**Background**

Spraying contractors treat steep, wet or small fields that a tractor can't enter. They buy their machines through farm equipment dealers, who need an electric agricultural spraying drone that a crew of two can carry, set up and keep running in the field. The maker has machining, sheet-metal, tube and composite shops. Its regular suppliers deliver castings, forgings, extrusions, plastic and rubber mouldings, springs, wiring and circuit boards. Yearly volume is 500.

**Goals**

- Carry 30 litres (30 kg) of liquid.
- Spray up to 8 L/min, with a drop size that can be changed in flight without changing the flow.
- Fly 0.13 h on one battery at a mean draw of 8.6 kW.
- Lift at least 1.8 times its full weight, for gusts and hard stops.
- Pack for the road by hand, without tools, into 1.2 m length, 1.1 m width and 1.0 m height.
- Change the battery in the field without tools, and take the tank out for rinsing with hand tools.

**Constraints**

- Ready to fly: at most 3 m long and 3 m wide over everything that turns.
- At most 35 kg without battery and liquid, for two people to lift.
- It uses the contractors' existing battery: 51.8 V, 28 Ah, 9.5 kg. The case measures 123 x 230 x 309 mm, with a 17 mm wide upright rib, bored 9 mm for a lock, on each narrow side and a two-pole plug facing down under an overhang on one broad side.
- Work outdoors in the wet, at 0 to 40 °C, with field chemicals on every outer surface.
- Refuse to start with more than 30 litres on board, or with any packed part not locked in its flying position.
- Stand safely on ground that slopes 5 degrees, also while it is being packed.

## Design

**What the loads ask for**

The mass budget is 34 kg with the battery. Adding up the pieces gives an estimated 38 kg, so I size for 68 kg at take-off, which is 667 N, or 167 N per rotor with four. Each rotor gives 345 N at its motor's peak torque. A speed cap holds it to 309 N, but I size the frame for the peak. The frame has two worst cases: all four rotors at 345 N, and two diagonal ones at 345 N with the others idle, which twists it.

**Lift, layout and folding**

1. **Four rotors of 1,120 mm.** Hover power falls as the diameter grows. Four 800 mm rotors would draw 8.6 x 1,120/800 = 12 kW, and 0.13 h of that is 1.57 kWh, more than the battery's 1.45 kWh. Six rotors could survive the loss of one, but they add two arms to fold and lock. I choose four, but a failed rotor then brings the aircraft down: the buyer has yet to agree to that, or six are needed. The flight controller therefore holds it inside a mapped boundary, at most 10 m above the ground and at no more than 8 m/s, and stops all rotors within half a second of such a failure, which is to be tested. Until it hits the ground it travels 8 x 0.5 + 8 x √(2 x 10/9.81) = 15 m. The other rotors can push it while it tips, and falling downhill takes longer, so the boundary keeps twice that, 30 m, from crew and bystanders, also at take-off and landing. The axes stand 1,339 mm apart fore and aft and 1,549 mm across, which leaves 219 mm between the nearest blade circles.

2. **Leaning hinge pins.** The arms are 660 mm long and fold along the body. On upright pins, the front and rear arm of one side would meet at the same height. Pins that lean 12 degrees raise the folded rear rotors by about 200 mm and lower the front ones as much.

3. **Shorter front stalks.** The front spray heads hang 260 mm below the arm's axis, the rear ones 360 mm. At 360 mm, a folded front head would reach below the ground.

4. **Tank ahead, battery behind.** The liquid's centre lies about 70 mm ahead of the middle and the battery's 195 mm behind it: 30 x 70 = 2,100 kg mm against 9.5 x 195 = 1,850, which nearly balances. As the tank empties, the rear rotors take more of the load.

**A frame that resists twist**

5. **Closed box beams.** Four 50 x 25 x 3 mm beams of 6061-T6 form a rectangle. The same section slit open along its length would be some 75 times softer in twist. Welding would soften the heat-treated metal at the corners, so extruded and milled brackets enter the beams with 55 mm tongues, held by epoxy and M5 screws. The wall behind each side tongue is 8 mm thick and runs on into the hinge lug.

6. **Carbon arm tubes, 50 x 2 mm.** At the sleeve's mouth the moment is 345 N x 0.57 m = 197 N m, which gives 57 MPa. Aluminium tubes of that size would add about 0.9 kg in all.

7. **A lock that proves itself.** A sprung hook latches as the arm opens. A thumb screw then drives its wedge home with 900 N, 80 mm from the pin: 72 N m. Motor torque and the leaning pin load the joint with about 18 N m. A magnet switch reads each hook and blocks arming.

**Rotors**

8. **Direct drive.** There is no reducer to seal or service.

| | Needed | Available |
|---|---|---|
| Torque in hover | an estimated 7.3 N m with a full tank | 7 N m rated |
| Peak torque | 15 N m | 15 N m |
| Peak motor current at 0.10 N m/A | 149 A | 150 A |
| Thrust on the lower 6001 bearing | 345 N | about 0.6 kN axial, a quarter of its static rating |

9. **Solid folding blades of PA6-GF30.** Thin blades would flutter. A 12 mm root moulded in one shot would freeze with voids, so a core is moulded round a bronze bush and the blade round both. At 3,380 rpm a blade of about 230 g pulls 6.3 kN, by estimate. The 8 mm pivot is held at both ends. Shear is 6,300 / (2 x 50) = 63 MPa, but bending between the two supports reaches about 460 MPa, so the pivot screw is of grade 12.9. The plastic beside the bush bears 6,300 / (22 x 12) = 24 MPa on average and more at its bore; whether damp PA6-GF30 lasts under that at 40 °C must be worked out before release.

**Liquid**

10. **Drop-in HDPE tank.** It rests on the side beams by its shoulders, and two screws hold it. It fills the opening in the frame and encloses about 52 litres. The spare room takes foam but invites overfilling, so a level sensor blocks arming above 30 litres.

11. **Spinning discs.** With pressure nozzles, drop size changes with the flow. A motor-driven disc sets it by speed. Two 5 L/min pumps feed two discs each through a flow meter, and a check valve at each disc stops drips.

**Power and wiring**

12. **Two potted copper bars of 70 mm².** They pass on 180 A in loaded hover and 480 A for seconds. Each is fed at its middle screw, so either half carries at most 240 A: 3.4 A/mm², and 6 A/mm² beside a screw hole. The battery's protection is the only fuse in this line, so that no single blown fuse stops one rotor.

13. **Leads inside the structure.** They run through the beams, pass the hinge in a braided sleeve and lie coiled in the arm tube, with 120 mm of slack for the 75 mm that folding draws out. Sleeves round the screws that cross the side beams keep threads off the leads. The spray hose takes the same way and leaves through the pod's floor.

**How the pieces are made**

- Beams, braces and stalks: sawn and drilled.
- Brackets and arm sleeves: extruded and milled.
- Motor bases, bells, shafts and leg sockets: turned.
- Pod halves: die cast in A380; at 2,000 of each a year a die pays off in repeatable thin walls. They need draft and even walls.
- Trays, divider, pump plate and saddles: laser cut and bent from 5052-H32.
- Blades, covers, shrouds, discs and bus tub: injection moulded.
- Skids: bent tube. Battery guides, blade hubs and lock levers: milled.
- Tank: rotomoulded. Skid collars: moulded EPDM.
- Bought: stators with windings and magnet rings, speed controllers, pumps, meter, sensors, radars, carbon tubes, bearings and fasteners.

**Assembly and service**

1. Bond and screw beams and brackets in a flat jig.
2. Fit the battery socket, divider, guides, antennas and landing gear.
3. Fit the equipped trays from below, then the pump plate with pumps and meter.
4. Build each arm on the bench, pin it to its bracket and fit its lock.
5. Close the corners and covers, lower the tank in and screw it down.
6. Fit the battery and the propellers last.

For rinsing, the two tank screws come out, the suction hoses come off their barbs, and the level sensor is unscrewed from the tank's floor. Two spring plungers free the battery.

**Check against the brief**

- 30 litres: the tank holds them and the rotors lift them, but hovering then takes slightly more than the motors' rated torque. Motors rated for at least 7.3 N m are needed, to be tested for heat over a whole battery with the spray off. When spraying, the excess ends after 3 litres: 7.3 x 65/68 = 7.0 N m.
- 8 L/min: pumps and discs are rated for 10 L/min in all; to be tested against the hoses' back pressure.
- Drop size: adjustable by disc speed; to be tested. At 2.5 L/min a disc reaches only 6,000 rpm, against 15,000 at 1 L/min, so high flow means coarser drops. At 8 L/min, 2 L/min each, about 7,500 rpm is left; the buyer has to say whether those drops are fine enough, or the disc motors must be stronger.
- 0.13 h at 8.6 kW: 1.12 of 1.45 kWh; met on paper, to be flown.
- 1.8 times full weight: 1,380 / 667 = 2.07 at the motors' peak torque, but only 1,236 / 667 = 1.85 at the speed cap given below; not yet shown. The cap allows 70 kg at take-off, so weight and thrust must be measured first.
- Packed size: about 0.95 x 0.9 x 0.82 m, met, by hand. For the road, the box must hold a strap for the two folded arms of each side and a foam holder for each pair of blades; neither is in the model yet.
- Open size: 2.46 m long and 2.67 m wide, met.
- 35 kg bare: budget 24.5 kg, estimate 29 kg; met, to be weighed.
- Battery change: met. The given battery fits between its guides with 2 mm a side.
- Tank removal: met with hand tools. Screw clamps hold the suction hoses on the tank's outlet, as ear clamps would have to be renewed each time.
- Wet, 0 to 40 °C and chemicals: units and plugs are sealed and the bays drain, but the 9 mm deep pit in each lower pod's floor still needs a drain hole; to be tested.
- Start interlocks: missed in part. Level and latched arms are sensed, but not a thumb screw left loose. On a 5 degree slope the level reads up to 11 mm wrong, about 1.3 litres, so the flight controller must correct it for tilt. Each thumb screw needs its own switch that blocks arming. What it reads on the screw, where it sits in the sleeve and how its lead enters the arm tube have to be worked out. For the blades, the flight controller begins with a slow spin at 600 rpm, which pulls each folded blade out with about 6 N m. Shaking or a wrong motor current then blocks take-off; to be tested.
- 5 degree slope: met on paper. On each side the front arm must be folded first. In that order the worst case has both front arms folded, both rear ones open, and neither battery nor liquid on board. By estimate the folded arms, 8.2 kg, then lie 250 mm behind the middle, the open ones, as heavy, 610 mm behind it, and the other 12.4 kg 40 mm ahead of it: (8.2 x 250 + 8.2 x 610 - 12.4 x 40) / 28.8 = 228 mm. The centre of gravity is about 420 mm up, so the slope adds 37 mm and makes it 265. Rubber feet 240 mm from the middle would bear only as far as 255 mm, and the aircraft would tip back. They therefore sit at 300 mm and bear as far as 315 mm, enough even for arms half as heavy again. With the rear arms swung forward first, the weight would lie (8.2 x 250 + 8.2 x 610 + 12.4 x 40) / 28.8 = 262 mm ahead of the middle and, as those arms rise, about 510 mm up. The slope would make it 307, which the front feet only just bear, and with arms a tenth heavier the aircraft would tip forward. The packed length stays the same.
- 500 a year: the processes suit it, but the machining hours for 2,000 brackets and 2,000 arm sleeves must be set against the shops' capacity.

Three margins need early tests. Hovering with a full tank takes about 4 % more than the motors' rated torque. I estimate 190 MPa in the brackets with all rotors at peak, against a yield of 240. Blade flutter is estimated to start at 4,100 rpm or above, but at 3,500 on the worst assumptions, close to the 3,380 rpm peak. The speed controllers therefore cap the rotors at 3,200 rpm, where each gives 345 x (3,200/3,380)² = 309 N. The brackets then see 170 MPa, two thirds of the 260 at which they break. Their stress in the twisting case, and their fatigue life with about 92 MPa in every full hover, are still to be calculated. I take these figures for air of 15 °C. At 40 °C it is 8 % thinner and would cut the lift to 1.7, so the cap follows the air's temperature, up to 3,200 x √(313/288) = 3,340 rpm. Thinner air delays flutter about as much, but warm PA6 is softer, so flutter must be tested on blades at 40 °C.

The model that follows still lacks the switches on the thumb screws, stronger rotor motors, the drain holes in the lower pods, and the straps and blade holders for the road. I hold back its release for them.

design.py (build123d, millimetres) builds the pieces and their assembly, and ends with product, the parts list, where each made piece names the folder of its shop programs. Its other words: bodies: what moves as one, the first standing still; joins: how the copies of a body hold; joints: a tree, each at 0 in the pose drawn; after: joints that move first; holds_by: the pair that keeps a setting, or hand, or load; stops: copies that meet at the end of a range; springs: their two ends; cables: drawn only; order: each copy with the way it comes from, and how far; show: about six seconds of the product at work; comes_out: pulls right out; beside: lies by the product; carries: the load of its use; yearly: how many are made in a year; spec: the ratings, loads, sizes and flows of such a product; drives: what moves each axis; tools: tool points with their payload; balances: it walks, flies, swims or balances. Part 1 of 4:

FILE: design.py
import functools
import math

from build123d import *

# The nose points to -x. "Left" is the aircraft's left, -y.

# Frame
DECK = 485  # height of the beams' and arms' axes
BEAM_H, BEAM_W = 50, 25
BEAM_WALL = 3
SIDE_Y, END_X = 187.5, 285  # axes of the side beams and the cross beams
SIDE_END, CROSS_END = 250, 160  # where the beams butt against the corner brackets
SIDE_SCREWS, CROSS_SCREWS = (205, 235), (115, 148)
TONGUE, TONGUE_LEAD = 55, 1
TONGUE_GAPS = (0.1, 0.5, 0.3)  # on the screws' side, opposite, above and below: epoxy fills them and takes up the box section's tolerance
DUCT_D, DUCT_Z, DUCT_ENDS = 15, 12.5, (265, 204)  # two cable ways through each tongue, and the x and y at which they end
BEAM_ROW = 18  # the upper and lower screw rows
TANK_SCREW_X = 8
BEAM_SLEEVE = (4.3, 7, BEAM_W - BEAM_WALL)  # round each screw that crosses a side beam: carries its clamp and keeps its thread off the leads
WINDOW_YS, WINDOW_GROMMET = (-50, 0, 50), (28, 25, 33, 1.5)  # cable windows in a cross beam's outer wall, small and round so that the box bears twist
HOSE_YS, FLOOR_LEADS = (14, 33), (-48, 0, 48)  # grommets in a cross beam's floor, for the hoses and for the leads of pumps and meter
BEAM_GROMMET = (11, 8, 14, 1.5)  # hole, bore, and the flanges' diameter and thickness
TRAY_NOTCH = (110, 9)  # in the nose tray, round those grommets
TRAY_SCREWS, PLATE_SCREWS, SOCKET_SCREW_Y = (68, 96), (75, 7), 38
SHEET = 2
DIVIDER_X, DIVIDER_FOOT, DIVIDER_SCREW_X = 126, 28, 110
GUIDE_X, GUIDE_W, GUIDE_IN, GUIDE_POST, GUIDE_TOP = 142, 27, 117, 149.5, 60
GROOVE_W, GROOVE_DEPTH, GROOVE_FLOOR, GROOVE_FLARE = 17.6, 6, -15, (3.5, 9)  # wider than the plunger's thread; its mouth flares
RIB_W, RIB_LEAD = 17, (5, 2)  # the battery's rib and the tapers of its foot
PLUNGER_Z = 47
ANTENNA_X, ANTENNA_PITCH, ANTENNA_OUT = -156, 30, 12
MOUNT_PLATE, MOUNT_BLOCK = (40, 46, 3), (20, 28, 20)

# Arm hinge, in the arm's coordinates: x along the arm from the hinge face, y toward the fold
ROOT, ARM_ANGLE, ARM_L = (291, 234), 55, 660
FOLD = 125
LEAN = 12  # of the hinge pins: the front arms fold downward, the rear ones up over them
PIN_AT, PIN_D, PIN_HEAD, PIN_FLATS = (17, 40), 10, (16, 37), (13, 32)  # head: diameter, top; flats: across, foot
BRACKET_H, BRACKET_WALL, BRACKET_NECK, BRACKET_CHEEK, CAP_T = 62, 4.5, 27, 247, 1.5
BRACKET_BACK = 8  # the wall behind the side tongue, which runs straight on into the hinge's lug
EAR_R, FORK, FORK_BACK, SPOT_Z, SPOT_D = 13, (-20, 20.3), 12.5, 29.5, 18
FORK_LEAD, PIN_LEAD = 1.5, 0.5
WAY_D, WAY_L, WAY_MOUTH = 36, 22, 2.5  # cable way through the hinge, and the chamfer of its mouths
LEG_AT, LEG_SCREWS, LEG_BOSS = -26, (10, 20), 10
LUG_Z, LUG_OUT, LUG_SLOT, LUG_FLOOR = 11, 47, 10.4, 30.5
CATCH_L, CATCH_OUT, CATCH_Z, CATCH_SLOT = 24, 46, 15, (-10.5, 6)  # the slot is wider where the leaning pin swings the hook
CATCH_AT, PIVOT_AT, DOWEL_D, DOWEL_FIT = (-10, -40), (26, -39), 6, 0.03
HOOK_LEAN, HOOK_TIP, HOOK_W, HOOK_ROOM = 7.5, -35, 7.5, 1.8  # the hook's face is a self-locking wedge of 6 degrees to its swing, which draws the arm in by 0.7
HOOK_NOSE, HEEL = [(-30, -41.5), (-28, -47), (-17, -54)], (4, -31.5)  # the heel stops the lever 2.6 degrees past its seat, so that it latches by itself
HALL_X, HALL, MAGNET = -17.5, (4, 12), (4, 3)  # the switch reads the hook, and closes 2 short of its seat
SLEEVE_D, SLEEVE_L, SLEEVE_HEAD, SLEEVE_FLOOR, SLEEVE_WAY = 60, 90, 36, 20, 40
SLEEVE_GROOVES, SLEEVE_NOSE = (40, 45), (10, 3)
SHOULDER_Y, SHOULDER_Z, BARREL_R, BARREL_Z, BARREL_FILLET = 26, 24, 12.4, 19, 5.2
CROSS_BOLT_X = 70
LEVER_T, LEVER_BACK, LEVER_TAIL, LEVER_LIFT = 10, -52, 78, 13
CLAMP_X, CLAMP_SEAT, CLAMP_L, CLAMP_TURNS = 42, (10, -28.8), 25, 5.5  # a thumb screw drives the wedge home with 900 N and blocks the lever
SPRING_X, SPRING_D, SPRING_SEATS = 58, 8, (-27.5, -50.5)
SPRING_WIRE, SPRING_COILS, SPRING_FREE = 1, 10.5, 29  # 15 N when latched and 33 N when pressed
TUBE_D, TUBE_WALL, TUBE_L = 50, 2, 610
TUBE_SLOT = (-140, 50, 18)  # cable slot under the speed controller: from the motor, length, width
BUNDLE_D, BUNDLE_Y, BUNDLE_END = 19, 12.5, 160  # braided sleeve round the arm's leads and hose, which slides through the hinge with them
COIL_R, COIL_X, COIL_TURNS = 18, (225, 375), 2  # they lie coiled in the tube, with 120 of slack for the 75 that the fold draws out

# Motor pod, in its coordinates: x outward along the arm from the rotor's axis, z from the arm's axis
POD_WALL, POD_FLOOR, POD_GAP, POD_BLEND, DRAFT = 3, 4, 0.5, 1.5, 2  # walls
POD_UPPER = [(49, POD_GAP), (47, 36)]  # radius and height, from the split outward
POD_LOWER = [(49, POD_GAP), (47.5, 22), (40, 44), (20, 44), (19, 54)]
NECK_END, NECK_R, LAMP_D, LAMP_END = -108, 29.5, 40, 55
CLAMP_SCREWS = [(-97, 30), (-72, 30), (37, 37)]  # the halves close on the tube at the first two pairs
CLAMP_LAND = 9.6  # at the third pair they meet on lands, so that these screws don't bend the cup over the lamp
CLAMP_BOSS, CLAMP_H, CLAMP_WEB, CLAMP_FLANGE, ESC_POST_H = 10, 16, 8, (33, 5), 31
GATE_LAND = (16, 2.8)  # on the rim, where the die casting's runner is trimmed off
CLOCK_X, CLOCK_PIN = -85, (5, 8)  # a dowel in the upper half stands in the tube and sets the rotor's axis
HOSE_EXIT, LEAD_EXIT = (30, 0), (13, -27)  # in the pod's floor, as it is cast
HOSE_GROMMET, LEAD_GROMMET = (12, 8, 16, 2), (6, 4, 9, 1.5)  # hole, bore, and the flanges' diameter and thickness
BUSH_HOLE, BUSH_D, BUSH_BORE, BUSH_L, BUSH_COLLAR = 6, 6.5, 2.8, 8, (9, 1.5)  # rubber bush round the atomizer's 3 mm lead
ESC_X, ESC_W, ESC_Z, ESC_FINS = (-172, -68), 56, (31, 62), 7
SADDLE_X, SADDLE_T, SADDLE_TOP, SADDLE_SCREWS, SADDLE_SCREW_Z = (-170, -110), 1.5, 40, (-160, -120), 34

# Motor, with a 106 x 18 stator
MOTOR_D, MOTOR_FOOT, MOTOR_PILOT, MOTOR_PCD = 116, 36, 34, 48
BASE_RIM, BASE_RIM_Z, BASE_FOOT_D, BASE_WINDOWS = 112, (43, 47), 66, (36, 52, 6, 7)  # windows: radii, number, spoke
BASE_AIR = (10, 46)  # cooling holes and their circle
STATOR_D, STATOR_BORE, STATOR_Z, STATOR_YOKE, TEETH, POLES = 106, 60, (52, 70), 72, 36, 42
BEARING, BEARING_Z, BEARING_LAND, BEARING_SEAT = (12, 28, 8), (36, 64), 24, 28.02  # 6001-2RS C3; the outer rings slide into H7 seats with retaining compound
RING_Z, RING_BORE = (48.5, 73), 111
BELL_Z, BELL_SKIRT, BELL_PAD, VENT_Z, VENT_D, VENTS = (78.5, 81), 107, (48, 90), 76, 3.5, 18
SHAFT_D, SHAFT_HEAD, SHAFT_END, BELL_BORE = 12.01, (16, 2.5), 32, 11.97  # m5 in the bearings, and pressed through the bell

# Propeller, 44 inch
PROP_R, PIVOT_R, BLADE_SWING = 560, 38, 91.5
HUB_L, HUB_W, HUB_Z, HUB_BLOCK, HUB_SCREWS = 104, 28, (82, 98, 114.7), (41.4, 24), (10, 16)
HUB_BORE, PIVOT_D, PIVOT_L, PIVOT_SEAT = 18, 8, 25, 4.3  # the pivot's shoulder sinks into the hub and keeps the shear off its thread
HUB_RELIEF = 20  # half the width of the slot across the hub's underside, which leaves the register its two stout ends
WASHER_T, WASHER_D, ROOT_T, ROOT_R, ROOT_L, BRIDGE_T = 2, 24, 12, 17, 19, 4
ROOT_BUSH, GATE_FLAT = (8.04, 12), 16.2  # a bronze bush is moulded into the root, whose back takes the gates
GATE, GATE_Y, STEM_D = 2.8, 2.6, 4.5  # the two square gates lie side by side, the core's on a stem that comes out flush
BLADE_Z = HUB_Z[1] + WASHER_T + ROOT_T / 2
BLADE = [  # radius, leading edge, trailing edge, pitch, thickness; solid, for the stiffness that keeps flutter above the peak speed
    (50, 14, -14, 0, 11.6), (62, 17, -15, 2, 11.6), (74, 21, -17, 7, 11.6), (86, 25, -30, 13, 11.6), (104, 29, -39, 17, 11.6),
    (135, 32, -40, 18, 11.4), (180, 34, -37, 16, 10.6), (250, 36, -30, 13, 9.2), (350, 37, -21, 10, 7),
    (450, 36, -11, 8, 4.6), (505, 32, -6, 7, 3.3), (540, 24, -2, 6, 2.5), (PROP_R, 12, 0, 6, 2)]
CONING = 1.7  # degrees: the blade rises along the line in which thrust and centrifugal force pull it
AIRFOIL = [(0, 0), (0.025, 0.46), (0.12, 0.87), (0.28, 1), (0.55, 0.76), (0.8, 0.38), (0.96, 0.18), (1, 0)]  # along the chord, share of the thickness
SHANK = [(0, 0), (0.025, 0.46), (0.12, 0.87), (0.28, 0.98), (0.55, 0.98), (0.8, 0.88), (0.96, 0.5), (1, 0)]  # a full oval, so that the pull runs through the shank's middle
SHANK_R = (62, 95)  # between these radii the oval flows into the aerofoil
CAMBER, BLADE_DRAFT = 0.04, 10
# A shank of 12 would freeze with voids in one shot, so a core is moulded first and the blade round it
CORE = [(0.06, 0.34), (0.3, 0.47), (0.48, 0.38), (0.7, 0.25)]  # as the aerofoil; its two edges are half round
SHANK_CORE = [(0.06, 0.34), (0.32, 0.47), (0.56, 0.47), (0.94, 0.38)]
CORE_END, CORE_EYE, CORE_DRAFT = 410, (14, 17, 5.6, 1.5), 4  # the eye round the bush: radius, length, thickness, edge radius
FIN_RADII, FIN_CHORDS, FIN = (135, 250, 350), (0.16, 0.5), (6, 2.4)  # short fins, flush with the faces, centre the core in the second mould and key the skins

# Atomizer, z from 1 under the rim of its shroud
MOUNT_D, MOUNT_Z, MOUNT_ROOF, MOUNT_PCD, MOUNT_WAY, LEAD_ANGLE = 38, (-54, -90), 10, 20, 14, 60
STALK_D, STALK_WALL, STALK_TOP, STALK_BOLT_Z, MOUNT_FLAT = 20, 1.5, -72, -81, 14.5
MOUNT_SLIT, JAW_CUT_Z, JAW_ROOT = 3, (-74.5, -73), 8  # a slit on the inboard side and a cut across free two jaws, which the bolt draws on the stalk
DISC_Z = {"Front": -260, "Rear": -360}
CAN_D, CAN_Z, CAN_FLOOR, CAN_BORE, CAN_THREAD, SEAL_T = 44, (16, 53), 28, 38, 40, 2
CAP_Z, CAP_NECK, CAP_ROOM, CAP_SCREW_Z = (46, 64, 72, 82), 28, (35, 58), 77
STALK_SEAT = 66
SPINNER, SPINNER_PCD, SPINNER_SHAFT = (32, 24), 19, 6
FEED_Z, FEED_R, FEED_FACE = 22, 13, 21
VALVE_L, VALVE_TAIL, VALVE_LEAN = 15.5, (10.5, 7), 25  # the elbow's tail: its place along the valve and its boss; it leans out from the stalk
SHROUD_D, SHROUD_WALL = 92, 2
DISC_D, DISC_RIBS, DISC_DROP = 86, 24, 4  # the disc hangs clear under the shroud's rim

# Landing gear
SKID_D, SKID_WALL, SKID_BEND = 25, 2, 50
COLLAR_D, COLLAR_L, COLLAR_X, COLLAR_RIBS = 40, 38, 300, 4  # far enough out to stand on a slope with only the front arms folded
COLLAR_BORE = 24.4  # stretched over the tube
SOCKET_FLANGE, SOCKET_D, SOCKET_L, SOCKET_BOLT, SOCKET_FLAT = (56, 6), 33, 38, 20, 15.7
LEG_X = ROOT[0] + LEG_AT * math.cos(math.radians(ARM_ANGLE))
LEG_Y = ROOT[1] + LEG_AT * math.sin(math.radians(ARM_ANGLE))
LEG_TOP = DECK - BRACKET_H / 2
SKID = [(LEG_X, LEG_TOP - SOCKET_FLANGE[1]), (LEG_X, 400), (388, COLLAR_D / 2), (192, COLLAR_D / 2), (103, 122)]  # corners of one half
BRACE_Z, BRACE_D, BRACE_WALL, BRACE_PLUG, BRACE_SPIGOT = 215, 18, 1.5, 18, 16
BRACE_SLEEVE, BRACE_SEAT = (5.3, 8, 24), 10.7  # keeps the bolt from crushing the leg; its seat from the leg's axis
BRACE_X = SKID[1][0] + (SKID[2][0] - SKID[1][0]) * (SKID[1][1] - BRACE_Z) / (SKID[1][1] - SKID[2][1])

# Tank: each block is given by half its plan (x, y), half its end view (y, z) and its side view (x, z), and an edge radius
TANK_WALL = 3
TANK_TOP = ([(126, 0), (126, 160), (92, 200), (-160, 200), (-268, 95), (-268, 0)],
            [(0, 510), (200, 510), (200, 608), (140, 627), (0, 627)],
            [(-268, 510), (126, 510), (126, 627), (-90, 627), (-268, 590)], 12)
TANK_BELLY = ([(120, 0), (120, 132), (76, 172), (-200, 172), (-264, 116), (-264, 0)],
              [(0, 178), (120, 178), (158, 204), (172, 275), (172, 550), (0, 550)],
              [(-264, 236), (-200, 178), (66, 178), (120, 226), (120, 550), (-264, 550)], 20)
TANK_PANELS, PANEL_W, PANEL_Z, PANEL_DEPTH = (-158, 12), 92, (296, 458), 8
GRIP_X, GRIP_W, GRIP_TOP = -38, 150, 540
NECK_AT, NECK_TOP, NECK_LIP = (-62, -90), 656, 100
NECK = [(0, 600), (67, 600), (67, 626), (59, 632), (59, 639), (62, 644), (59, 649), (59, NECK_TOP), (0, NECK_TOP)]  # radius and height, with the bead that the cap snaps over
VENT_AT, VENT_CAP = (-62, 112), (62, 18)
OUTLET_AT, LEVEL_AT, PORT_D, PORT_BOSS = (-172, -90), (-172, 70), 25, 5
TANK_INSERT = (14, 14, 24)  # spin-welded boss for a tank screw: its spigot, length and flange
CAP_AT = (-60, 520)
GASKET, GASKET_SET = (21, 32, 2), 1.6  # free, and as it is squeezed
PUMP_Y, PUMP_Z, PUMP_HOLES, METER_Z, METER_HOLE = 45, 300, (27, 22), 385, 42
PLATE_SLEEVE = (4.3, 7, BRACE_D)  # carries the clamp of the plate's bolt through the hollow brace
METER_INLET_Y, PUMP_PORTS = 32, (-62, 13, -36)
HOSE, SUCTION_HOSE, BARB_L = (8, 5), (12, 8), 12  # outside and bore
PLATE_W, PLATE_TOP, PLATE_TOE, PLATE_BOLT_Y = 170, 497, 348, 60
PLATE_WINDOWS = [(440, 120, 66), (252, 120, 24)]

# Battery
BATTERY_X, BATTERY_W, BATTERY_Z = (133, 256), 230, (243, 552)
SOCKET_X, SOCKET_W, SOCKET_H, SOCKET_FOOT = (-12, 22), 90, 14, 4
PLUG_POLES, RIB_PLAY = ((15, 12, 22), (-15, 8, 22)), 1  # y and section of plus and minus, which differ as a key

# Covers and trays: x outward from the cross beam's axis, z from the deck; blocks as for the tank
COVER_WALL, COVER_RIM, COVER_SIDE, COVER_DRAFT = 2.5, -42, 138, 4
NOSE = [
    ([(133, 0), (135, 122), (124, COVER_SIDE), (-16, COVER_SIDE), (-16, 0)], [(COVER_SIDE, 45), (108, 67), (42, 82), (0, 82)], [(135, 70), (50, 82), (-16, 82)],
     7),
    ([(92, 100), (92, 112), (44, 186), (30, 198), (-38, 198), (-38, 136), (-2, 100)], [(198, 40), (150, 70), (100, 70)], [(92, 56), (30, 70), (-38, 70)], 15),
    ([(32, 112), (32, 176), (14, 192), (-38, 192), (-38, 136), (-14, 112)], [(192, 78), (172, 91), (112, 91)], [(32, 78), (16, 91), (-16, 91), (-38, 82)], 12)]
NOSE_BLEND = 5
TAIL = [  # the ledge, the deck, a wing, and the step beside the battery's socket
    ([(110, 0), (110, 118), (100, COVER_SIDE), (40, COVER_SIDE), (40, 0)], [(COVER_SIDE, 12), (0, 12)], [(110, 4), (92, 12), (40, 12)], 6),
    ([(98, 0), (98, 72), (82, 134), (8, 134), (8, 0)], [(134, 50), (60, 54), (0, 54)], [(98, 42), (76, 54), (8, 54)], 8),
    ([(80, 116), (76, 142), (40, 172), (-44, 184), (-62, 176), (-62, 116)], [(184, 42), (156, 51), (116, 51)], [(80, 51), (-40, 51), (-62, 44)], 7),
    ([(40, 50), (40, 150), (-28, 150), (-28, 50)], [(150, 49.5), (50, 49.5)], [(40, 49.5), (-28, 49.5)], 6)]
TAIL_BLEND = 3  # in the hollows of the outside, and one wall more on the inside
TRAY_HALF = 145  # half the trays' width
NOSE_TRAY = [(128, 116), (117, 130), (68, 130), (57, TRAY_HALF), (-12, TRAY_HALF)]
NOSE_LIP = (131, 22, 100)  # its heel, height and half width
TAIL_TRAY = [(104, 114), (96, 130), (72, 130), (56, TRAY_HALF), (-12, TRAY_HALF)]
TAB = {"Front": (76, 112), "Rear": (74, 94)}  # the trays' side tabs, along x
TAB_SCREWS, TAB_SCREW_Z, TAB_H = {"Front": (84, 104), "Rear": (84,)}, -10, 26
TRAY_Z = -BEAM_H / 2
STAY_Y, STAY_W, STAY_X, STAY_SCREW_X = 64, 10, (-6, 16, 86, 102), 95  # a strap from the cross beam's top to each side of a tray lifts its first mode over the rotors' speed
STANDOFF, BOARD_T = 10, 1.6
TUB_X, TUB_Y, TUB_H, TUB_WALL, TUB_FLOOR, TUB_EAR = (50, 93), 48, 23, 2, 4, (71, 53)  # the bus bars' tub; z from the tray's top
TUB_FOOT, TUB_BLEND, BARRIER_Z = 2.4, 1, 18.5  # the walls' thickness at the floor, their inside radius, and the top of the wall between the poles
BAR_Y, BAR_W, BAR_Z = (2, 45), 14, (5.5, 10.5)  # plus lies on the right
BAR_PLAY, BAR_RIB = 0.3, (1.5, 9)  # each bar drops in between the wall and a rib, of this width and top, which take the torque of its screws
BAR_X = TUB_X[1] - TUB_FOOT - BAR_PLAY - BAR_W / 2
BAR_BOLTS = (9.5, 23.5, 37.5)  # the far side's two arms, the battery, and the near side's two arms
ARM_LUG, BATTERY_LUG, LUG_T = (11, 26, 6.8, 4.8, 9), (14, 34, 9, 7, 13), 2  # palm, length, tube, bore and length of the crimp
LEAD_Z, BATTERY_LEAD_Z, POTTING_Z = {"Front": 8.5, "Rear": 16.5}, 15, 21.5
TAP_D, TAP_Z, TAP_PITCH = 2.5, 15.8, 5.4  # the power board's two wires end under the battery lugs' screws; their thin eyes are left out
POWER_BOARD, POWER_AT, POWER_HOLES = (60, 54), (52, -99), (26, 23)
POWER_PLUGS = {"bus": (15, 21), "aux": (-3, 19), "tail": (-20, 6), "rear right sensor": (-21, -11), "rear left sensor": (-7, -18), "radar": (9, -18)}
HUB_BOARD, HUB_AT, HUB_HOLES = (80, 110), (78, 0), (36, 51)
HUB_PLUGS = {"front left": (-32, 12), "rear left": (-32, 28), "front right": (-32, -12), "rear right": (-32, -28), "front left sensor": (-22, 46),
             "front right sensor": (-22, -46), "controller": (-4, 45), "spray": (15, 45), "module": (-4, -45), "receiver": (15, -46),
             "level": (33, -32), "meter": (33, -12), "radar": (33, 8), "tail": (30, 28)}
MODULES = {"Flight controller": ((76, 96), (72, 50, 22)), "Power module": ((46, -98), (36, 56, 18)), "Radio receiver": ((92, -98), (40, 56, 15))}
RADAR_AT, RADAR, RADAR_HOLE_Y = 78, (50, 84, 42), 26
TRAY_LEADS = {"Front": [(27, 0), (27, -40)], "Rear": [(78, 82)]}  # the radar's lead, and in the nose the level sensor's
GNSS_Y = 143

UP, DOWN = (Align.CENTER, Align.CENTER, Align.MIN), (Align.CENTER, Align.CENTER, Align.MAX)
CUT = Mode.SUBTRACT
AIRFRAME = Rot(0, 0, -ARM_ANGLE) * Pos(-ROOT[0], -ROOT[1])  # the aircraft's axes, seen from a corner bracket
HINGE = Pos(*PIN_AT) * Rot(0, LEAN, 0)  # z along the hinge pin


def polar(r, angle):
    return r * math.cos(math.radians(angle)), r * math.sin(math.radians(angle))


def both(x, y):
    """The four places mirrored about both axes."""
    return [(i * x, j * y) for i in (1, -1) for j in (1, -1)]


def facing(at, way):
    """A place whose z axis points along way."""
    return Plane(at, z_dir=way).location


def each(frames, *places):
    """Every place in every frame."""
    return [frame * place for frame in (frames.values() if isinstance(frames, dict) else frames) for place in places]


def box(x, y, z, mode=Mode.ADD, at=Location()):
    """A box between two x, two y and two z."""
    with Locations(at * Pos(sum(x) / 2, sum(y) / 2, sum(z) / 2)):
        Box(abs(x[1] - x[0]), abs(y[1] - y[0]), abs(z[1] - z[0]), mode=mode)


def bore(d, depth, *places, tap=False):
    """Holes that go down the z axis of each place. A blind tapped one has its tap drill's run-out below the thread."""
    with Locations(*places):
        Cylinder(d / 2, depth, align=DOWN, mode=CUT)
        if tap:
            Cylinder((d - PITCH[d]) / 2, depth + 3 * PITCH[d], align=DOWN, mode=CUT)


def turned(profile, mode=Mode.ADD):
    """Revolves a half section of (radius, z) about z."""
    with BuildSketch(Plane.XZ) as half:
        Polygon(*profile, align=None)
    revolve(half.sketch, Axis.Z, mode=mode)


PITCH = {3: 0.5, 4: 0.7, 5: 0.8, 6: 1, 8: 1.25}
G_HALF = {"d": 21, "pitch": 1.814}  # pipe thread G1/2


# ---------------------------------------------------------------- Frame

def side_beam_holes():
    """Place, diameter, and whether it is tapped. The outer wall faces +y."""
    def outer(x, z=0):
        return facing((x, BEAM_W / 2, z), (0, 1, 0))

    crossing = [(x, z) for x in (DIVIDER_SCREW_X, GUIDE_X) for z in (BEAM_ROW, -BEAM_ROW)] + [(TANK_SCREW_X, 0)]
    return ([(outer(s * x), 5.5, False) for x in SIDE_SCREWS for s in (1, -1)] + [(outer(*at), 4.5, False) for at in crossing]
            + [(facing((x, -BEAM_W / 2, z), (0, -1, 0)), BEAM_SLEEVE[1] + 0.2, False) for x, z in crossing]
            + [(outer(ANTENNA_X + x, z), 3, True) for x, z in both(ANTENNA_PITCH / 2, BEAM_ROW)] + [(outer(ANTENNA_X), LEAD_GROMMET[0], False)])


def make_side_beam():
    with BuildPart() as beam:
        with BuildSketch(Plane.YZ):
            RectangleRounded(BEAM_W, BEAM_H, 1)
            Rectangle(BEAM_W - 2 * BEAM_WALL, BEAM_H - 2 * BEAM_WALL, mode=CUT)
        extrude(amount=SIDE_END, both=True)
        for at, d, _ in side_beam_holes():
            bore(d, BEAM_WALL, at)
    return beam.part


def under_beam(*ys):
    return [facing((0, y, -BEAM_H / 2), (0, 0, -1)) for y in ys]


def hose_holes():
    return under_beam(*[s * y for y in HOSE_YS for s in (1, -1)])


def cross_beam_holes():
    """Place, diameter, and whether it is tapped. The outer wall faces +x."""
    return ([(facing((-BEAM_W / 2, s * y, 0), (-1, 0, 0)), 5.5, False) for y in CROSS_SCREWS for s in (1, -1)]
            + [(facing((-BEAM_W / 2, y, z), (-1, 0, 0)), 3, True) for y, z in both(*PLATE_SCREWS)]
            + [(at, 3, True) for y in TRAY_SCREWS for at in under_beam(y, -y)] + [(Pos(0, s * STAY_Y, BEAM_H / 2), 3, True) for s in (1, -1)]
            + [(at, BEAM_GROMMET[0], False) for at in hose_holes()] + [(at, LEAD_GROMMET[0], False) for at in under_beam(*FLOOR_LEADS)]
            + [(Pos(0, s * SOCKET_SCREW_Y, BEAM_H / 2), 3, True) for s in (1, -1)])


def make_cross_beam():
    with BuildPart() as beam:
        with BuildSketch(Plane.XZ):
            RectangleRounded(BEAM_W, BEAM_H, 1)
            Rectangle(BEAM_W - 2 * BEAM_WALL, BEAM_H - 2 * BEAM_WALL, mode=CUT)
        extrude(amount=CROSS_END, both=True)
        with BuildSketch(Plane.YZ.offset(BEAM_W / 2)):
            with Locations([(y, 0) for y in WINDOW_YS]):
                Circle(WINDOW_GROMMET[0] / 2)
        extrude(amount=-BEAM_WALL, mode=CUT)
        for at, d, _ in cross_beam_holes():
            bore(d, BEAM_WALL, at)
    return beam.part


def junction():
    """The corners of a right bracket's hollow body, between the two beams and the arm."""
    def seen(x, y):
        return tuple((AIRFRAME * Pos(x, y)).position)[:2]

    def meets(x, side):  # where a flank of the neck reaches that x of the aircraft
        cos, sin = polar(1, ARM_ANGLE)
        return (x - ROOT[0] + side * sin) / cos, side

    half = BEAM_W / 2
    return [meets(BRACKET_CHEEK, BRACKET_NECK), seen(BRACKET_CHEEK, SIDE_Y + half + 3), seen(SIDE_END, SIDE_Y + half), seen(SIDE_END, SIDE_Y - half),
            seen(END_X - half - 12, SIDE_Y - half), seen(END_X - half, CROSS_END + 3), seen(END_X - half, CROSS_END), seen(END_X + half, CROSS_END),
            meets(END_X + half, -SLEEVE_D / 2), (0, -SLEEVE_D / 2), (0, BRACKET_NECK)]


def leg_screws():
    return [(LEG_AT + x, y) for x, y in both(*LEG_SCREWS)]


def tongues():
    """The tips of a right bracket's two tongues, on the beams' axes; x points into the beam, and the screws come from -y."""
    return [AIRFRAME * Pos(SIDE_END - TONGUE, SIDE_Y) * Rot(0, 0, 180), AIRFRAME * Pos(END_X, CROSS_END - TONGUE) * Rot(0, 0, -90)]


def tongue_faces():
    """y of a tongue's two sides, and z of its top."""
    return BEAM_WALL - BEAM_W / 2 + TONGUE_GAPS[0], BEAM_W / 2 - BEAM_WALL - TONGUE_GAPS[1], BEAM_H / 2 - BEAM_WALL - TONGUE_GAPS[2]


@functools.cache
def bracket_section():
    """The extruded section of the corner brackets: a hollow junction, two tongues, the hinge's lug and the catch's."""
    near, far, _ = tongue_faces()
    tip = PIN_AT[0] + EAR_R / math.cos(math.radians(LEAN)) + BRACKET_H / 2 * math.tan(math.radians(LEAN)) + 0.5
    with BuildSketch() as room:
        Polygon(*junction(), align=None)
        offset(amount=-BRACKET_WALL, kind=Kind.INTERSECTION)
        split(bisect_by=Plane(AIRFRAME * facing((SIDE_END + BRACKET_BACK, 0, 0), (1, 0, 0))))
        for x, y in leg_screws():  # bosses, each with a web to the wall
            with Locations((x, y * 1.25)):
                SlotCenterToCenter(abs(y) / 2, LEG_BOSS, rotation=90, mode=CUT)
        offset(amount=-1.6)
        offset(amount=1.6)
    with BuildSketch() as section:
        Polygon(*junction(), align=None)
        Polygon(junction()[0], (tip, BRACKET_NECK), (tip, PIN_AT[1] + EAR_R), (PIN_AT[0] - EAR_R, PIN_AT[1] + EAR_R), align=None)
        Polygon((0, -SLEEVE_D / 2), (-CATCH_L - 4, -SLEEVE_D / 2), (-CATCH_L + 8, -CATCH_OUT), (-5, -CATCH_OUT), (0, 5 - CATCH_OUT), align=None)
        with Locations(tongues()):
            Polygon((-TONGUE - 1, near), (-TONGUE_LEAD, near), (0, near + TONGUE_LEAD), (0, far - TONGUE_LEAD), (-TONGUE_LEAD, far), (-TONGUE - 1, far), align=None)
        add(room.sketch.faces().sort_by(SortBy.AREA)[-1], mode=CUT)
    return section.sketch


def tongue_screws():
    """On the faces of a right bracket's tongues."""
    backs = ([SIDE_END - x for x in SIDE_SCREWS], [CROSS_END - y for y in CROSS_SCREWS])
    return [tip * facing((back - TONGUE, tongue_faces()[0], 0), (0, -1, 0)) for tip, row in zip(tongues(), backs) for back in row]


def ducts():
    """Mouth and depth of the cable ways in a right bracket."""
    depths = (DUCT_ENDS[0] - SIDE_END + TONGUE, DUCT_ENDS[1] - CROSS_END + TONGUE)
    return [(tip * facing((0, 0, z), (1, 0, 0)), depth) for tip, depth in zip(tongues(), depths) for z in (DUCT_Z, -DUCT_Z)]


def lead_in(at, d, size):
    """Chamfers the mouth of a hole that goes down the z axis of that place."""
    with Locations(at):
        Cone(d / 2, d / 2 + size, size, align=DOWN, mode=CUT)


@functools.cache
def make_right_bracket():
    """The rear right corner; turned over, the front right one."""
    top, tongue = BRACKET_H / 2, tongue_faces()[2]
    with BuildPart() as bracket:
        extrude(bracket_section(), top, both=True, dir=(0, 0, 1))
        for s in (1, -1):
            for tip in tongues():
                with BuildSketch(Plane(tip * Rot(90, 0, 0))):
                    Polygon((-TONGUE, s * tongue), (-TONGUE_LEAD, s * tongue), (1, s * (tongue - TONGUE_LEAD - 1)), (1, s * top), (-TONGUE, s * top), align=None)
                extrude(amount=BEAM_W / 2, both=True, mode=CUT)
            box((-CATCH_L - 5, 1), (-LUG_OUT - 1, -SLEEVE_D / 2), (s * CATCH_Z, s * top), CUT)
        box((-CATCH_L - 5, 1), (-LUG_OUT - 1, -LUG_FLOOR), CATCH_SLOT, CUT)
        # The fork, square to the leaning pin
        box((-FORK_BACK, 30), (-EAR_R - 1, EAR_R + 1), FORK, CUT, HINGE)
        with BuildSketch(Plane(HINGE)):
            Rectangle(30, 2 * EAR_R + 2, align=(Align.MIN, Align.CENTER))
            Circle(EAR_R, mode=CUT)
        extrude(amount=BRACKET_H, both=True, mode=CUT)
        with BuildSketch(Plane(HINGE * Rot(90, 0, 0))):
            Polygon((EAR_R - FORK_LEAD, FORK[0]), (EAR_R + 1, FORK[0] - FORK_LEAD - 1), (EAR_R + 1, FORK[1] + FORK_LEAD + 1), (EAR_R - FORK_LEAD, FORK[1]), align=None)
        extrude(amount=EAR_R, both=True, mode=CUT)
        bore(PIN_D, 2 * BRACKET_H, HINGE * Pos(0, 0, BRACKET_H))
        lead_in(HINGE * Pos(0, 0, FORK[0]), PIN_D, PIN_LEAD)
        bore(PIN_HEAD[0], BRACKET_H, HINGE * Pos(0, 0, BRACKET_H))
        bore(SPOT_D, 10, HINGE * Pos(0, 0, -SPOT_Z))
        bore(DOWEL_D - DOWEL_FIT, 2 * CATCH_Z, Pos(*CATCH_AT, CATCH_Z))
        bore(WAY_D, WAY_L, facing((0, 0, 0), (1, 0, 0)))
        lead_in(facing((0, 0, 0), (1, 0, 0)), WAY_D, WAY_MOUTH)
        bore(HALL[0] + 0.1, HALL[1] + 2, facing((HALL_X, -LUG_FLOOR, 0), (0, -1, 0)))
        for at, depth in ducts():
            bore(DUCT_D, depth, at)
        bore(5, BEAM_W - 2 * BEAM_WALL, *tongue_screws())
        bore(5, 11.5, *[facing((x, y, s * top), (0, 0, s)) for x, y in leg_screws() for s in (1, -1)], tap=True)
    return bracket.part


def make_left_bracket():
    with BuildPart() as bracket:
        add(mirror(make_right_bracket(), Plane.XZ, mode=Mode.PRIVATE))
    return bracket.part


def make_corner_cap():
    """Closes the top of a bracket; it is turned over for the other hand."""
    with BuildPart() as cap:
        with BuildSketch():
            Polygon(*junction(), align=None)
            offset(amount=-0.5, kind=Kind.INTERSECTION)
            with Locations(cap_screws()):
                Circle(5.5 / 2, mode=CUT)
        extrude(amount=CAP_T / 2, both=True)
    return cap.part


def cap_screws():
    return [(LEG_AT + LEG_SCREWS[0], s * LEG_SCREWS[1]) for s in (1, -1)]


def make_divider():
    """The web between tank and battery, with a foot on each side beam."""
    half = SIDE_Y - BEAM_W / 2
    with BuildPart() as divider:
        with BuildSketch() as plan:
            Polygon((SHEET - DIVIDER_FOOT, -half), (SHEET, -half), (SHEET, half), (SHEET - DIVIDER_FOOT, half), (SHEET - DIVIDER_FOOT, half - SHEET),
                    (0, half - SHEET), (0, SHEET - half), (SHEET - DIVIDER_FOOT, SHEET - half), align=None)
            fillet(plan.vertices().group_by(Axis.X)[2], 2 * SHEET)
            fillet([v for v in plan.vertices() if abs(v.X) < 0.01], SHEET)
        extrude(amount=BEAM_H / 2, both=True)
        bore(5.4, SHEET, *[facing((DIVIDER_SCREW_X - DIVIDER_X, y, z), (0, y, 0)) for y, z in both(half, BEAM_ROW)])
    return divider.part


def make_battery_guide():
    """y as in the aircraft. The battery's rib slides down the groove and stands on its floor."""
    beam = SIDE_Y - BEAM_W / 2
    with BuildPart() as guide:
        with BuildSketch(Plane.YZ) as side:
            Polygon((GUIDE_IN, -BEAM_H / 2), (beam, -BEAM_H / 2), (beam, BEAM_H / 2), (GUIDE_POST, BEAM_H / 2), (GUIDE_POST, GUIDE_TOP), (GUIDE_IN, GUIDE_TOP),
                    align=None)
            fillet(side.vertices().sort_by_distance((GUIDE_POST, BEAM_H / 2))[0], 7.5)
            fillet([v for v in side.vertices() if v.X in (GUIDE_IN, beam) or v.Y == GUIDE_TOP], 2)
            with Locations((144, 2)):
                RectangleRounded(30, 38, 8, mode=CUT)
        extrude(amount=GUIDE_W / 2, both=True)
        with BuildSketch(Plane.XZ.offset(-GUIDE_IN)):
            with Locations((0, GROOVE_FLOOR)):
                RectangleRounded(GROOVE_W, 2 * GUIDE_TOP, 3.5, align=(Align.CENTER, Align.MIN))
            half, (flare, depth) = GROOVE_W / 2, GROOVE_FLARE
            Polygon((half, GUIDE_TOP - depth), (half + flare, GUIDE_TOP), (-half - flare, GUIDE_TOP), (-half, GUIDE_TOP - depth), align=None)
        extrude(amount=-GROOVE_DEPTH, mode=CUT)
        bore(16, GUIDE_POST - GUIDE_IN, facing((0, GUIDE_POST, PLUNGER_Z), (0, 1, 0)))
        bore(4, 11.5, *[facing((0, beam, z), (0, 1, 0)) for z in (BEAM_ROW, -BEAM_ROW)], tap=True)
    return guide.part


def make_antenna_mount():
    """z points away from the side beam, y up."""
    with BuildPart() as mount:
        with BuildSketch():
            RectangleRounded(*MOUNT_PLATE[:2], 4)
            with Locations(both(ANTENNA_PITCH / 2, BEAM_ROW)):
                Circle(3.4 / 2, mode=CUT)
        extrude(amount=MOUNT_PLATE[2])
        with BuildSketch():
            RectangleRounded(*MOUNT_BLOCK[:2], 4)
        extrude(amount=MOUNT_BLOCK[2])
        bore(LEAD_GROMMET[2] + 1, 16, facing((0, 0, 0), (0, 0, -1)))  # the aerial's lead and its grommet
        bore(6, MOUNT_BLOCK[1] / 2 - 3, facing((0, -MOUNT_BLOCK[1] / 2, ANTENNA_OUT), (0, -1, 0)), tap=True)
    return mount.part


# ---------------------------------------------------------------- Landing gear

def skid_line():
    return SKID + [(-x, z) for x, z in SKID[::-1]]


def skid_holes():
    """On the outer side: the two bolts of the sockets, then those of the braces."""
    return [facing((s * x, SKID_D / 2, z), (0, 1, 0)) for x, z in ((LEG_X, LEG_TOP - SOCKET_BOLT), (BRACE_X, BRACE_Z)) for s in (1, -1)]


def make_skid():
    line = skid_line()
    with BuildPart() as skid:
        with BuildLine(Plane.XZ) as path:
            FilletPolyline(*line, radius=SKID_BEND)
        with BuildSketch(Plane.XY.offset(line[0][1])):
            with Locations((LEG_X, 0)):
                Circle(SKID_D / 2)
                Circle(SKID_D / 2 - SKID_WALL, mode=CUT)
        sweep(path=path.wire())
        bore(5.3, SKID_D, *skid_holes())
        bore(BRACE_SLEEVE[1] + 0.2, SKID_D / 2 + BRACE_SEAT, *skid_holes()[2:])
    return skid.part


def socket_profile():
    flange, t = SOCKET_FLANGE[0] / 2, SOCKET_FLANGE[1]
    r, seat = SOCKET_D / 2, SKID_D / 2 + 0.15
    return [(0, 0), (flange, 0), (flange, 0.5 - t), (flange - 0.5, -t), (r, -t), (r, 1.5 - SOCKET_L), (r - 1.5, -SOCKET_L), (seat + 0.8, -SOCKET_L),
            (seat, 0.8 - SOCKET_L), (seat, -t), (0, -t)]


def socket_bolts():
    """Two pairs of holes, so that one socket serves all four corners."""
    return [Rot(0, 0, a) * facing((SOCKET_FLAT, 0, -SOCKET_BOLT), (1, 0, 0)) for a in (90 - ARM_ANGLE, 270 - ARM_ANGLE, ARM_ANGLE - 90, ARM_ANGLE + 90)]


def make_leg_socket():
    with BuildPart() as socket:
        turned(socket_profile())
        bore(5.5, SOCKET_FLANGE[1], *[Pos(x, y) for x, y in both(*LEG_SCREWS)])
        bore(5.3, 8, *socket_bolts())
        for at in socket_bolts():  # flats for the bolt's head and its nut
            box((SOCKET_FLAT, SOCKET_D), (-8, 8), (-SOCKET_L, 7 - SOCKET_BOLT), CUT, Rot(0, 0, math.degrees(math.atan2(at.position.Y, at.position.X))))
    return socket.part


def make_skid_collar():
    r, pitch = COLLAR_D / 2, COLLAR_L / COLLAR_RIBS
    core = SKID_D / 2 + 3
    with BuildPart() as collar:
        with BuildSketch(Plane.XZ) as half:
            with Locations((COLLAR_BORE / 2, 0)):
                Rectangle(core - COLLAR_BORE / 2, COLLAR_L, align=(Align.MIN, Align.CENTER))
            with Locations((core - 1, 0)), GridLocations(0, pitch, 1, COLLAR_RIBS):
                Rectangle(r - core + 1, 6, align=(Align.MIN, Align.CENTER))
            fillet(half.vertices().group_by(Axis.X)[-1], 2)
        revolve(axis=Axis.Z)
    return collar.part


def make_brace():
    with BuildPart() as brace:
        Cylinder(BRACE_D / 2, 2 * (LEG_Y - BRACE_PLUG))
        Cylinder(BRACE_D / 2 - BRACE_WALL, 2 * LEG_Y, mode=CUT)
        bore(PLATE_SLEEVE[1] + 0.2, 2 * BRACE_D, *[facing((BRACE_D, 0, s * PLATE_BOLT_Y), (1, 0, 0)) for s in (1, -1)])
    return brace.part


def plug_profile():
    r, spigot, end = BRACE_D / 2, BRACE_D / 2 - BRACE_WALL - 0.05, BRACE_PLUG + BRACE_SPIGOT
    return [(2.5, 9.5), (r, 9.5), (r, BRACE_PLUG), (spigot, BRACE_PLUG), (spigot, end - 0.8), (spigot - 0.8, end), (2.5, end)]


def make_brace_end():
    """The origin lies on the leg's axis, which runs along y; the brace leaves along +z."""
    with BuildPart() as plug:
        turned(plug_profile())
        Cylinder(SKID_D / 2, 2 * BRACE_D, rotation=(90, 0, 0), mode=CUT)
    return plug.part


# ---------------------------------------------------------------- Arm

@functools.cache
def sleeve_section():
    """The extruded section of the sleeves, y and z, before it is turned and milled."""
    with BuildSketch(Plane.YZ) as section:
        Circle(SLEEVE_D / 2)
        Rectangle(PIN_AT[1] + BARREL_R + 0.6, 2 * SHOULDER_Z, align=(Align.MIN, Align.CENTER))
        Polygon((0, -LUG_Z), (0, LUG_Z), (2 - LUG_OUT, LUG_Z), (-LUG_OUT, LUG_Z - 2), (-LUG_OUT, 2 - LUG_Z), (2 - LUG_OUT, -LUG_Z), align=None)
        Circle(SLEEVE_WAY / 2, mode=CUT)
    return section.sketch


def sleeve_bore():
    """Radius and x, from the tube's seat to the hinge's face."""
    seat, way = TUBE_D / 2 + 0.05, SLEEVE_WAY / 2
    return [(seat + 0.8, SLEEVE_L), (seat, SLEEVE_L - 0.8), (seat, SLEEVE_FLOOR), (way + WAY_MOUTH, SLEEVE_FLOOR), (way, SLEEVE_FLOOR - WAY_MOUTH),
            (way, WAY_MOUTH), (way + WAY_MOUTH, 0)]


@functools.cache
def make_right_sleeve():
    r, neck = SLEEVE_D / 2, SHOULDER_Y - PIN_AT[1]
    back = -math.sqrt((BARREL_R + BARREL_FILLET) ** 2 - (neck + BARREL_FILLET) ** 2)  # middle of the fillet behind the barrel
    stop = polar(BARREL_R, 180 - FOLD)  # from here the web's slope meets the fork's back when the arm is folded
    slope = polar(30, 90 - FOLD)
    with BuildPart() as sleeve:
        extrude(sleeve_section(), SLEEVE_HEAD, dir=(1, 0, 0))
        with BuildSketch(Plane(HINGE)):
            with Locations((0, neck)):
                Rectangle(80, 40, align=(Align.CENTER, Align.MIN))
        extrude(amount=BRACKET_H, both=True, mode=CUT)
        with BuildSketch(Plane(HINGE)):
            Polygon((back, neck), (stop[0] + slope[0], neck), (stop[0] + slope[0], stop[1] + slope[1]), stop, (0, 0), (back, neck + BARREL_FILLET), align=None)
            Circle(BARREL_R)
            with Locations((back, neck + BARREL_FILLET)):
                Circle(BARREL_FILLET, mode=CUT)
        extrude(amount=BARREL_Z, both=True)
        box((-10, 0), (-60, 60), (-40, 40), CUT)
        box((SLEEVE_HEAD, 80), (-60, 60), (-40, 40), CUT)
        with BuildSketch() as half:
            Polygon((SLEEVE_HEAD, 0), (SLEEVE_L, 0), (SLEEVE_L, r - SLEEVE_NOSE[1]), (SLEEVE_L - SLEEVE_NOSE[0], r), (SLEEVE_HEAD, r), align=None)
            with Locations([(x, r) for x in SLEEVE_GROOVES]):
                Rectangle(2, 2, mode=CUT)
        revolve(axis=Axis.X)
        with BuildSketch():
            Polygon((0, 0), (SLEEVE_L, 0), *[(x, radius) for radius, x in sleeve_bore()], align=None)
        revolve(axis=Axis.X, mode=CUT)
        box((-1, SLEEVE_HEAD), (-LUG_OUT - 1, -LUG_FLOOR), (-LUG_SLOT / 2, LUG_SLOT / 2), CUT)
        bore(12, 2 * BRACKET_H, HINGE * Pos(0, 0, BRACKET_H))  # H7, for the bushes
        for s in (1, -1):
            lead_in(HINGE * facing((0, 0, s * BARREL_Z), (0, 0, s)), 12, PIN_LEAD)
        bore(DOWEL_D - DOWEL_FIT, 2 * LUG_Z, Pos(*PIVOT_AT, LUG_Z))
        bore(5.3, SLEEVE_D, Pos(CROSS_BOLT_X, 0, r))
        bore(SPRING_D + 0.5, 4, facing((SPRING_X, SPRING_SEATS[0] - 4, 0), (0, -1, 0)))
        bore(CLAMP_SEAT[0], 4, facing((CLAMP_X, CLAMP_SEAT[1] - 4, 0), (0, -1, 0)))
    return sleeve.part


def make_left_sleeve():
    with BuildPart() as sleeve:
        add(mirror(make_right_sleeve(), Plane.XZ, mode=Mode.PRIVATE))
    return sleeve.part


def hook_face(y):
    """The point of the hook's face at that y. The face lies on the catch pin."""
    x0, y0 = (at + out for at, out in zip(CATCH_AT, polar(DOWEL_D / 2, 180 + HOOK_LEAN)))
    return x0 - (y - y0) * math.tan(math.radians(HOOK_LEAN)), y


def lever_outline():
    """The lock lever as it lies on the arm. Its tail meets the sleeve when it is pressed."""
    (px, py), shank, tip = PIVOT_AT, CATCH_AT[1] - DOWEL_D / 2 - HOOK_ROOM, hook_face(HOOK_TIP)
    reach = math.hypot(LEVER_TAIL - px, -SLEEVE_D / 2 - py)
    x, y = polar(reach, math.degrees(math.asin((-SLEEVE_D / 2 - py) / reach)) - LEVER_LIFT)
    tail = (px + x, py + y)
    corners = [(hook_face(shank), 3), (tip, 0.8), ((tip[0] - HOOK_W, HOOK_TIP), 2), *[(at, 3) for at in HOOK_NOSE], ((px, LEVER_BACK), 20),  # each with its radius
               ((SPRING_X + 12, LEVER_BACK), 20), ((tail[0] + 14, LEVER_BACK - 5), 2), ((tail[0] + 16, LEVER_BACK), 2), (tail, 0),
               ((px + 10, tail[1]), 3), ((px + 5, HEEL[1]), 5), (HEEL, 0), ((HEEL[0] - 6, shank), 3)]
    with BuildSketch() as outline:
        Polygon(*[at for at, _ in corners], align=None)
        for at, radius in corners:
            if radius:
                fillet(outline.vertices().sort_by_distance(at)[0], radius)
    return outline.sketch


def make_lock_lever():
    with BuildPart() as lever:
        extrude(lever_outline(), LEVER_T / 2, both=True, dir=(0, 0, 1))
        bore(DOWEL_D + DOWEL_FIT, LEVER_T, Pos(*PIVOT_AT, LEVER_T / 2))
        bore(SPRING_D + 0.3, 10, facing((SPRING_X, SPRING_SEATS[1] + 10, 0), (0, 1, 0)))
        bore(5, 12, facing((CLAMP_X, LEVER_BACK, 0), (0, -1, 0)))
        bore(MAGNET[0] + 0.1, MAGNET[1] + 0.3, facing((HALL_X, HOOK_TIP, 0), (0, 1, 0)))
    return lever.part


def make_lock_spring():
    with BuildPart() as spring:
        Cylinder(SPRING_D / 2, SPRING_SEATS[0] - SPRING_SEATS[1], align=UP)
        Cylinder(SPRING_D / 2 - SPRING_WIRE, 100, mode=CUT)
    return spring.part


def pin_profile():
    """The head slides in the upper ear and bears on the upper bush, so that the nut sets the hinge's friction, 16 N m at 11.4 kN, without bending the fork."""
    r, head, top, seat, end = PIN_D / 2 - 0.02, PIN_HEAD[0] / 2 - 0.025, PIN_HEAD[1], BARREL_Z + 1, -SPOT_Z - 13  # f7
    return [(0, top), (head - 0.8, top), (head, top - 0.8), (head, seat + 0.4), (head - 0.4, seat), (r, seat), (r, 2.4 - SPOT_Z), (r - 0.4, 2 - SPOT_Z),
            (3.2, 2 - SPOT_Z), (3.2, -SPOT_Z - 0.5), (4, -SPOT_Z - 0.5), (4, end + 0.8), (3.2, end), (0, end)]


def make_hinge_pin():
    with BuildPart() as pin:
        turned(pin_profile())
        for s in (1, -1):
            box((-10, 10), (s * PIN_FLATS[0] / 2, s * 10), (PIN_FLATS[1], PIN_HEAD[1]), CUT)
    return pin.part


def make_arm_tube():
    """Roll-wrapped carbon tube, bought cut and drilled; x as on the arm."""
    with BuildPart() as tube:
        with BuildSketch(Plane.YZ.offset(SLEEVE_FLOOR)):
            Circle(TUBE_D / 2)
            Circle(TUBE_D / 2 - TUBE_WALL, mode=CUT)
        extrude(amount=TUBE_L)
        bore(5.3, 2 * TUBE_D, Pos(CROSS_BOLT_X, 0, TUBE_D))
        bore(CLOCK_PIN[0] + 0.1, TUBE_D / 2, Pos(ARM_L + CLOCK_X, 0, TUBE_D / 2))
        with BuildSketch():
            with Locations((ARM_L + TUBE_SLOT[0], 0)):
                SlotOverall(*TUBE_SLOT[1:])
        extrude(amount=TUBE_D, mode=CUT)
    return tube.part

# ---------------------------------------------------------------- Motor pod

def trough(r, start, end, inset=0.0):
    """Half a round along x above the split, with draft on its ends."""
    lean = r * math.tan(math.radians(DRAFT + 1))
    with BuildPart(mode=Mode.PRIVATE) as half:
        with BuildSketch(Plane.YZ.offset(start)):
            Circle(r)
        extrude(amount=end - start)
        with BuildSketch(Plane.XZ):
            Polygon((start, POD_GAP - inset), (end, POD_GAP - inset), (end - lean, r + 1), (start + lean, r + 1), align=None)
        extrude(amount=r + 1, both=True, mode=Mode.INTERSECT)
    return half.part


def grommet_seat():
    return Pos(*HOSE_EXIT, POD_LOWER[2][1] - POD_WALL + SHEET)


def pod_outside(half):
    """The upper or lower half of the pod before it is hollowed, standing on its split: the cup, the neck round the arm with its flange, the lamp's collar and the screw posts."""
    profile = POD_UPPER if half == "Upper" else POD_LOWER
    with BuildPart() as outside:
        with BuildSketch(Plane.XZ) as cup:
            Polygon((0, POD_GAP), *profile, (0, profile[-1][1]), align=None)
            fillet([v for v in cup.vertices() if v.X > 1 and v.Y > 1], 3)
        revolve(axis=Axis.Z)
        add(trough(NECK_R, NECK_END, -25))
        add(trough(LAMP_D / 2 + POD_WALL, 25, LAMP_END))
        with BuildSketch(Plane.XY.offset(POD_GAP)):
            with Locations((CLAMP_SCREWS[0][0], 0)):
                Rectangle(-CLAMP_SCREWS[0][0] - 25, 2 * CLAMP_FLANGE[0], align=(Align.MIN, Align.CENTER))
        extrude(amount=CLAMP_FLANGE[1] - POD_GAP, taper=DRAFT)
        foot = CLAMP_BOSS + CLAMP_H * math.tan(math.radians(DRAFT))
        for x, y in clamp_screws():  # each post runs into the neck or the cup by a web of its full width
            inward = math.degrees(math.atan2(-y, -x if x > 0 else 0))
            with BuildSketch(Plane.XY.offset(POD_GAP)):
                with Locations(Pos(x, y) * Rot(0, 0, inward) * Pos(CLAMP_WEB / 2, 0)):
                    SlotCenterToCenter(CLAMP_WEB, foot)
            extrude(amount=CLAMP_H - POD_GAP, taper=DRAFT)
        fillet([edge for edge in creases(outside.part, True) if edge.center().Z < NECK_R], POD_BLEND)
        box((-GATE_LAND[0] / 2, GATE_LAND[0] / 2), (profile[0][0] - GATE_LAND[1], profile[0][0]), (0, POD_GAP))
        with Locations(clamp_screws()[4:]):
            Cylinder(CLAMP_LAND / 2, POD_GAP, align=UP)
        if half == "Upper":
            with BuildSketch(Plane.XY.offset(CLAMP_H)):
                with Locations(clamp_screws()[2:4]):
                    Circle(CLAMP_BOSS / 2 - 0.4)
            extrude(amount=ESC_POST_H - CLAMP_H, taper=DRAFT / 2)
        if half == "Lower":  # the floor is thinner under the hose's grommet
            with Locations(grommet_seat()):
                Cone(HOSE_GROMMET[2] / 2 + 0.2, HOSE_GROMMET[2] / 2 + 0.8, 4, align=UP, mode=CUT)
    return outside.part


@functools.cache
def pod_casting(half):
    if half == "Upper":
        (r0, _), (r1, top) = POD_UPPER
        room = [(r0 - POD_WALL, 0), (r1 - POD_WALL, top - POD_FLOOR)]
    else:
        (r0, _), (r1, z1), (r2, z2), (r3, _), (r4, z4) = POD_LOWER
        room = [(r0 - POD_WALL, 0), (r1 - POD_WALL, z1 - 1), (r2 - 2, z2 - POD_WALL), (r3 - POD_WALL, z2 - POD_WALL), (r4 - POD_WALL, z4 - POD_FLOOR)]
    with BuildPart() as pod:
        add(pod_outside(half))
        with BuildSketch(Plane.XZ) as cup:
            Polygon((0, 0), *room, (0, room[-1][1]), align=None)
            fillet([v for v in cup.vertices() if v.X > 1 and v.Y > 1], 1.5)
        revolve(axis=Axis.Z, mode=CUT)
        bore(TUBE_D, 100, facing((-25, 0, 0), (1, 0, 0)))
        bore(LAMP_D, 40, facing((LAMP_END + 10, 0, 0), (1, 0, 0)))
    return pod.part


def clamp_screws():
    return [(x, s * y) for x, y in CLAMP_SCREWS for s in (1, -1)]


def motor_screws():
    return [polar(MOTOR_PCD / 2, 45 + 90 * k) for k in range(4)]


def mount_screws():
    return [polar(MOUNT_PCD / 2, 120 * k) for k in range(3)]


def make_upper_pod():
    with BuildPart() as pod:
        add(pod_casting("Upper"))
        bore(MOTOR_PILOT + 0.2, 2 * POD_FLOOR, Pos(0, 0, MOTOR_FOOT))
        bore(4.5, 2 * POD_FLOOR, *[Pos(x, y, MOTOR_FOOT) for x, y in motor_screws()])
        bore(3.3, ESC_POST_H, *[Pos(x, y, ESC_POST_H) for x, y in clamp_screws()])
        bore(4, CLAMP_H + 3, *[facing((x, y, 0), (0, 0, -1)) for x, y in clamp_screws()])
        bore(4, 10, *[Pos(x, y, ESC_POST_H) for x, y in clamp_screws()[2:4]])
        bore(CLOCK_PIN[0] - DOWEL_FIT, NECK_R, Pos(CLOCK_X, 0, NECK_R))
    return pod.part


def make_lower_pod():
    """It lies as it is cast, floor up."""
    floor = POD_LOWER[-1][1]
    with BuildPart() as pod:
        add(pod_casting("Lower"))
        bore(4.5, 2 * POD_FLOOR, *[Pos(x, y, floor) for x, y in mount_screws()])
        bore(4.5, CLAMP_H, *[Pos(x, y, CLAMP_H) for x, y in clamp_screws()])
        bore(HOSE_GROMMET[0], POD_WALL, grommet_seat())
        bore(LEAD_GROMMET[0], 10, Pos(*LEAD_EXIT, POD_LOWER[2][1]))
    return pod.part


def make_controller_saddle():
    r = TUBE_D / 2
    with BuildPart() as saddle:
        with BuildSketch(Plane.YZ.offset(SADDLE_X[0])):
            for size, mode in ((r + SADDLE_T, Mode.ADD), (r, CUT)):
                Circle(size, mode=mode)
                Rectangle(2 * size, SADDLE_TOP, align=(Align.CENTER, Align.MIN), mode=mode)
        extrude(amount=SADDLE_X[1] - SADDLE_X[0])
        bore(3.4, 2 * TUBE_D, *[facing((x, TUBE_D, SADDLE_SCREW_Z), (0, 1, 0)) for x in SADDLE_SCREWS])
    return saddle.part
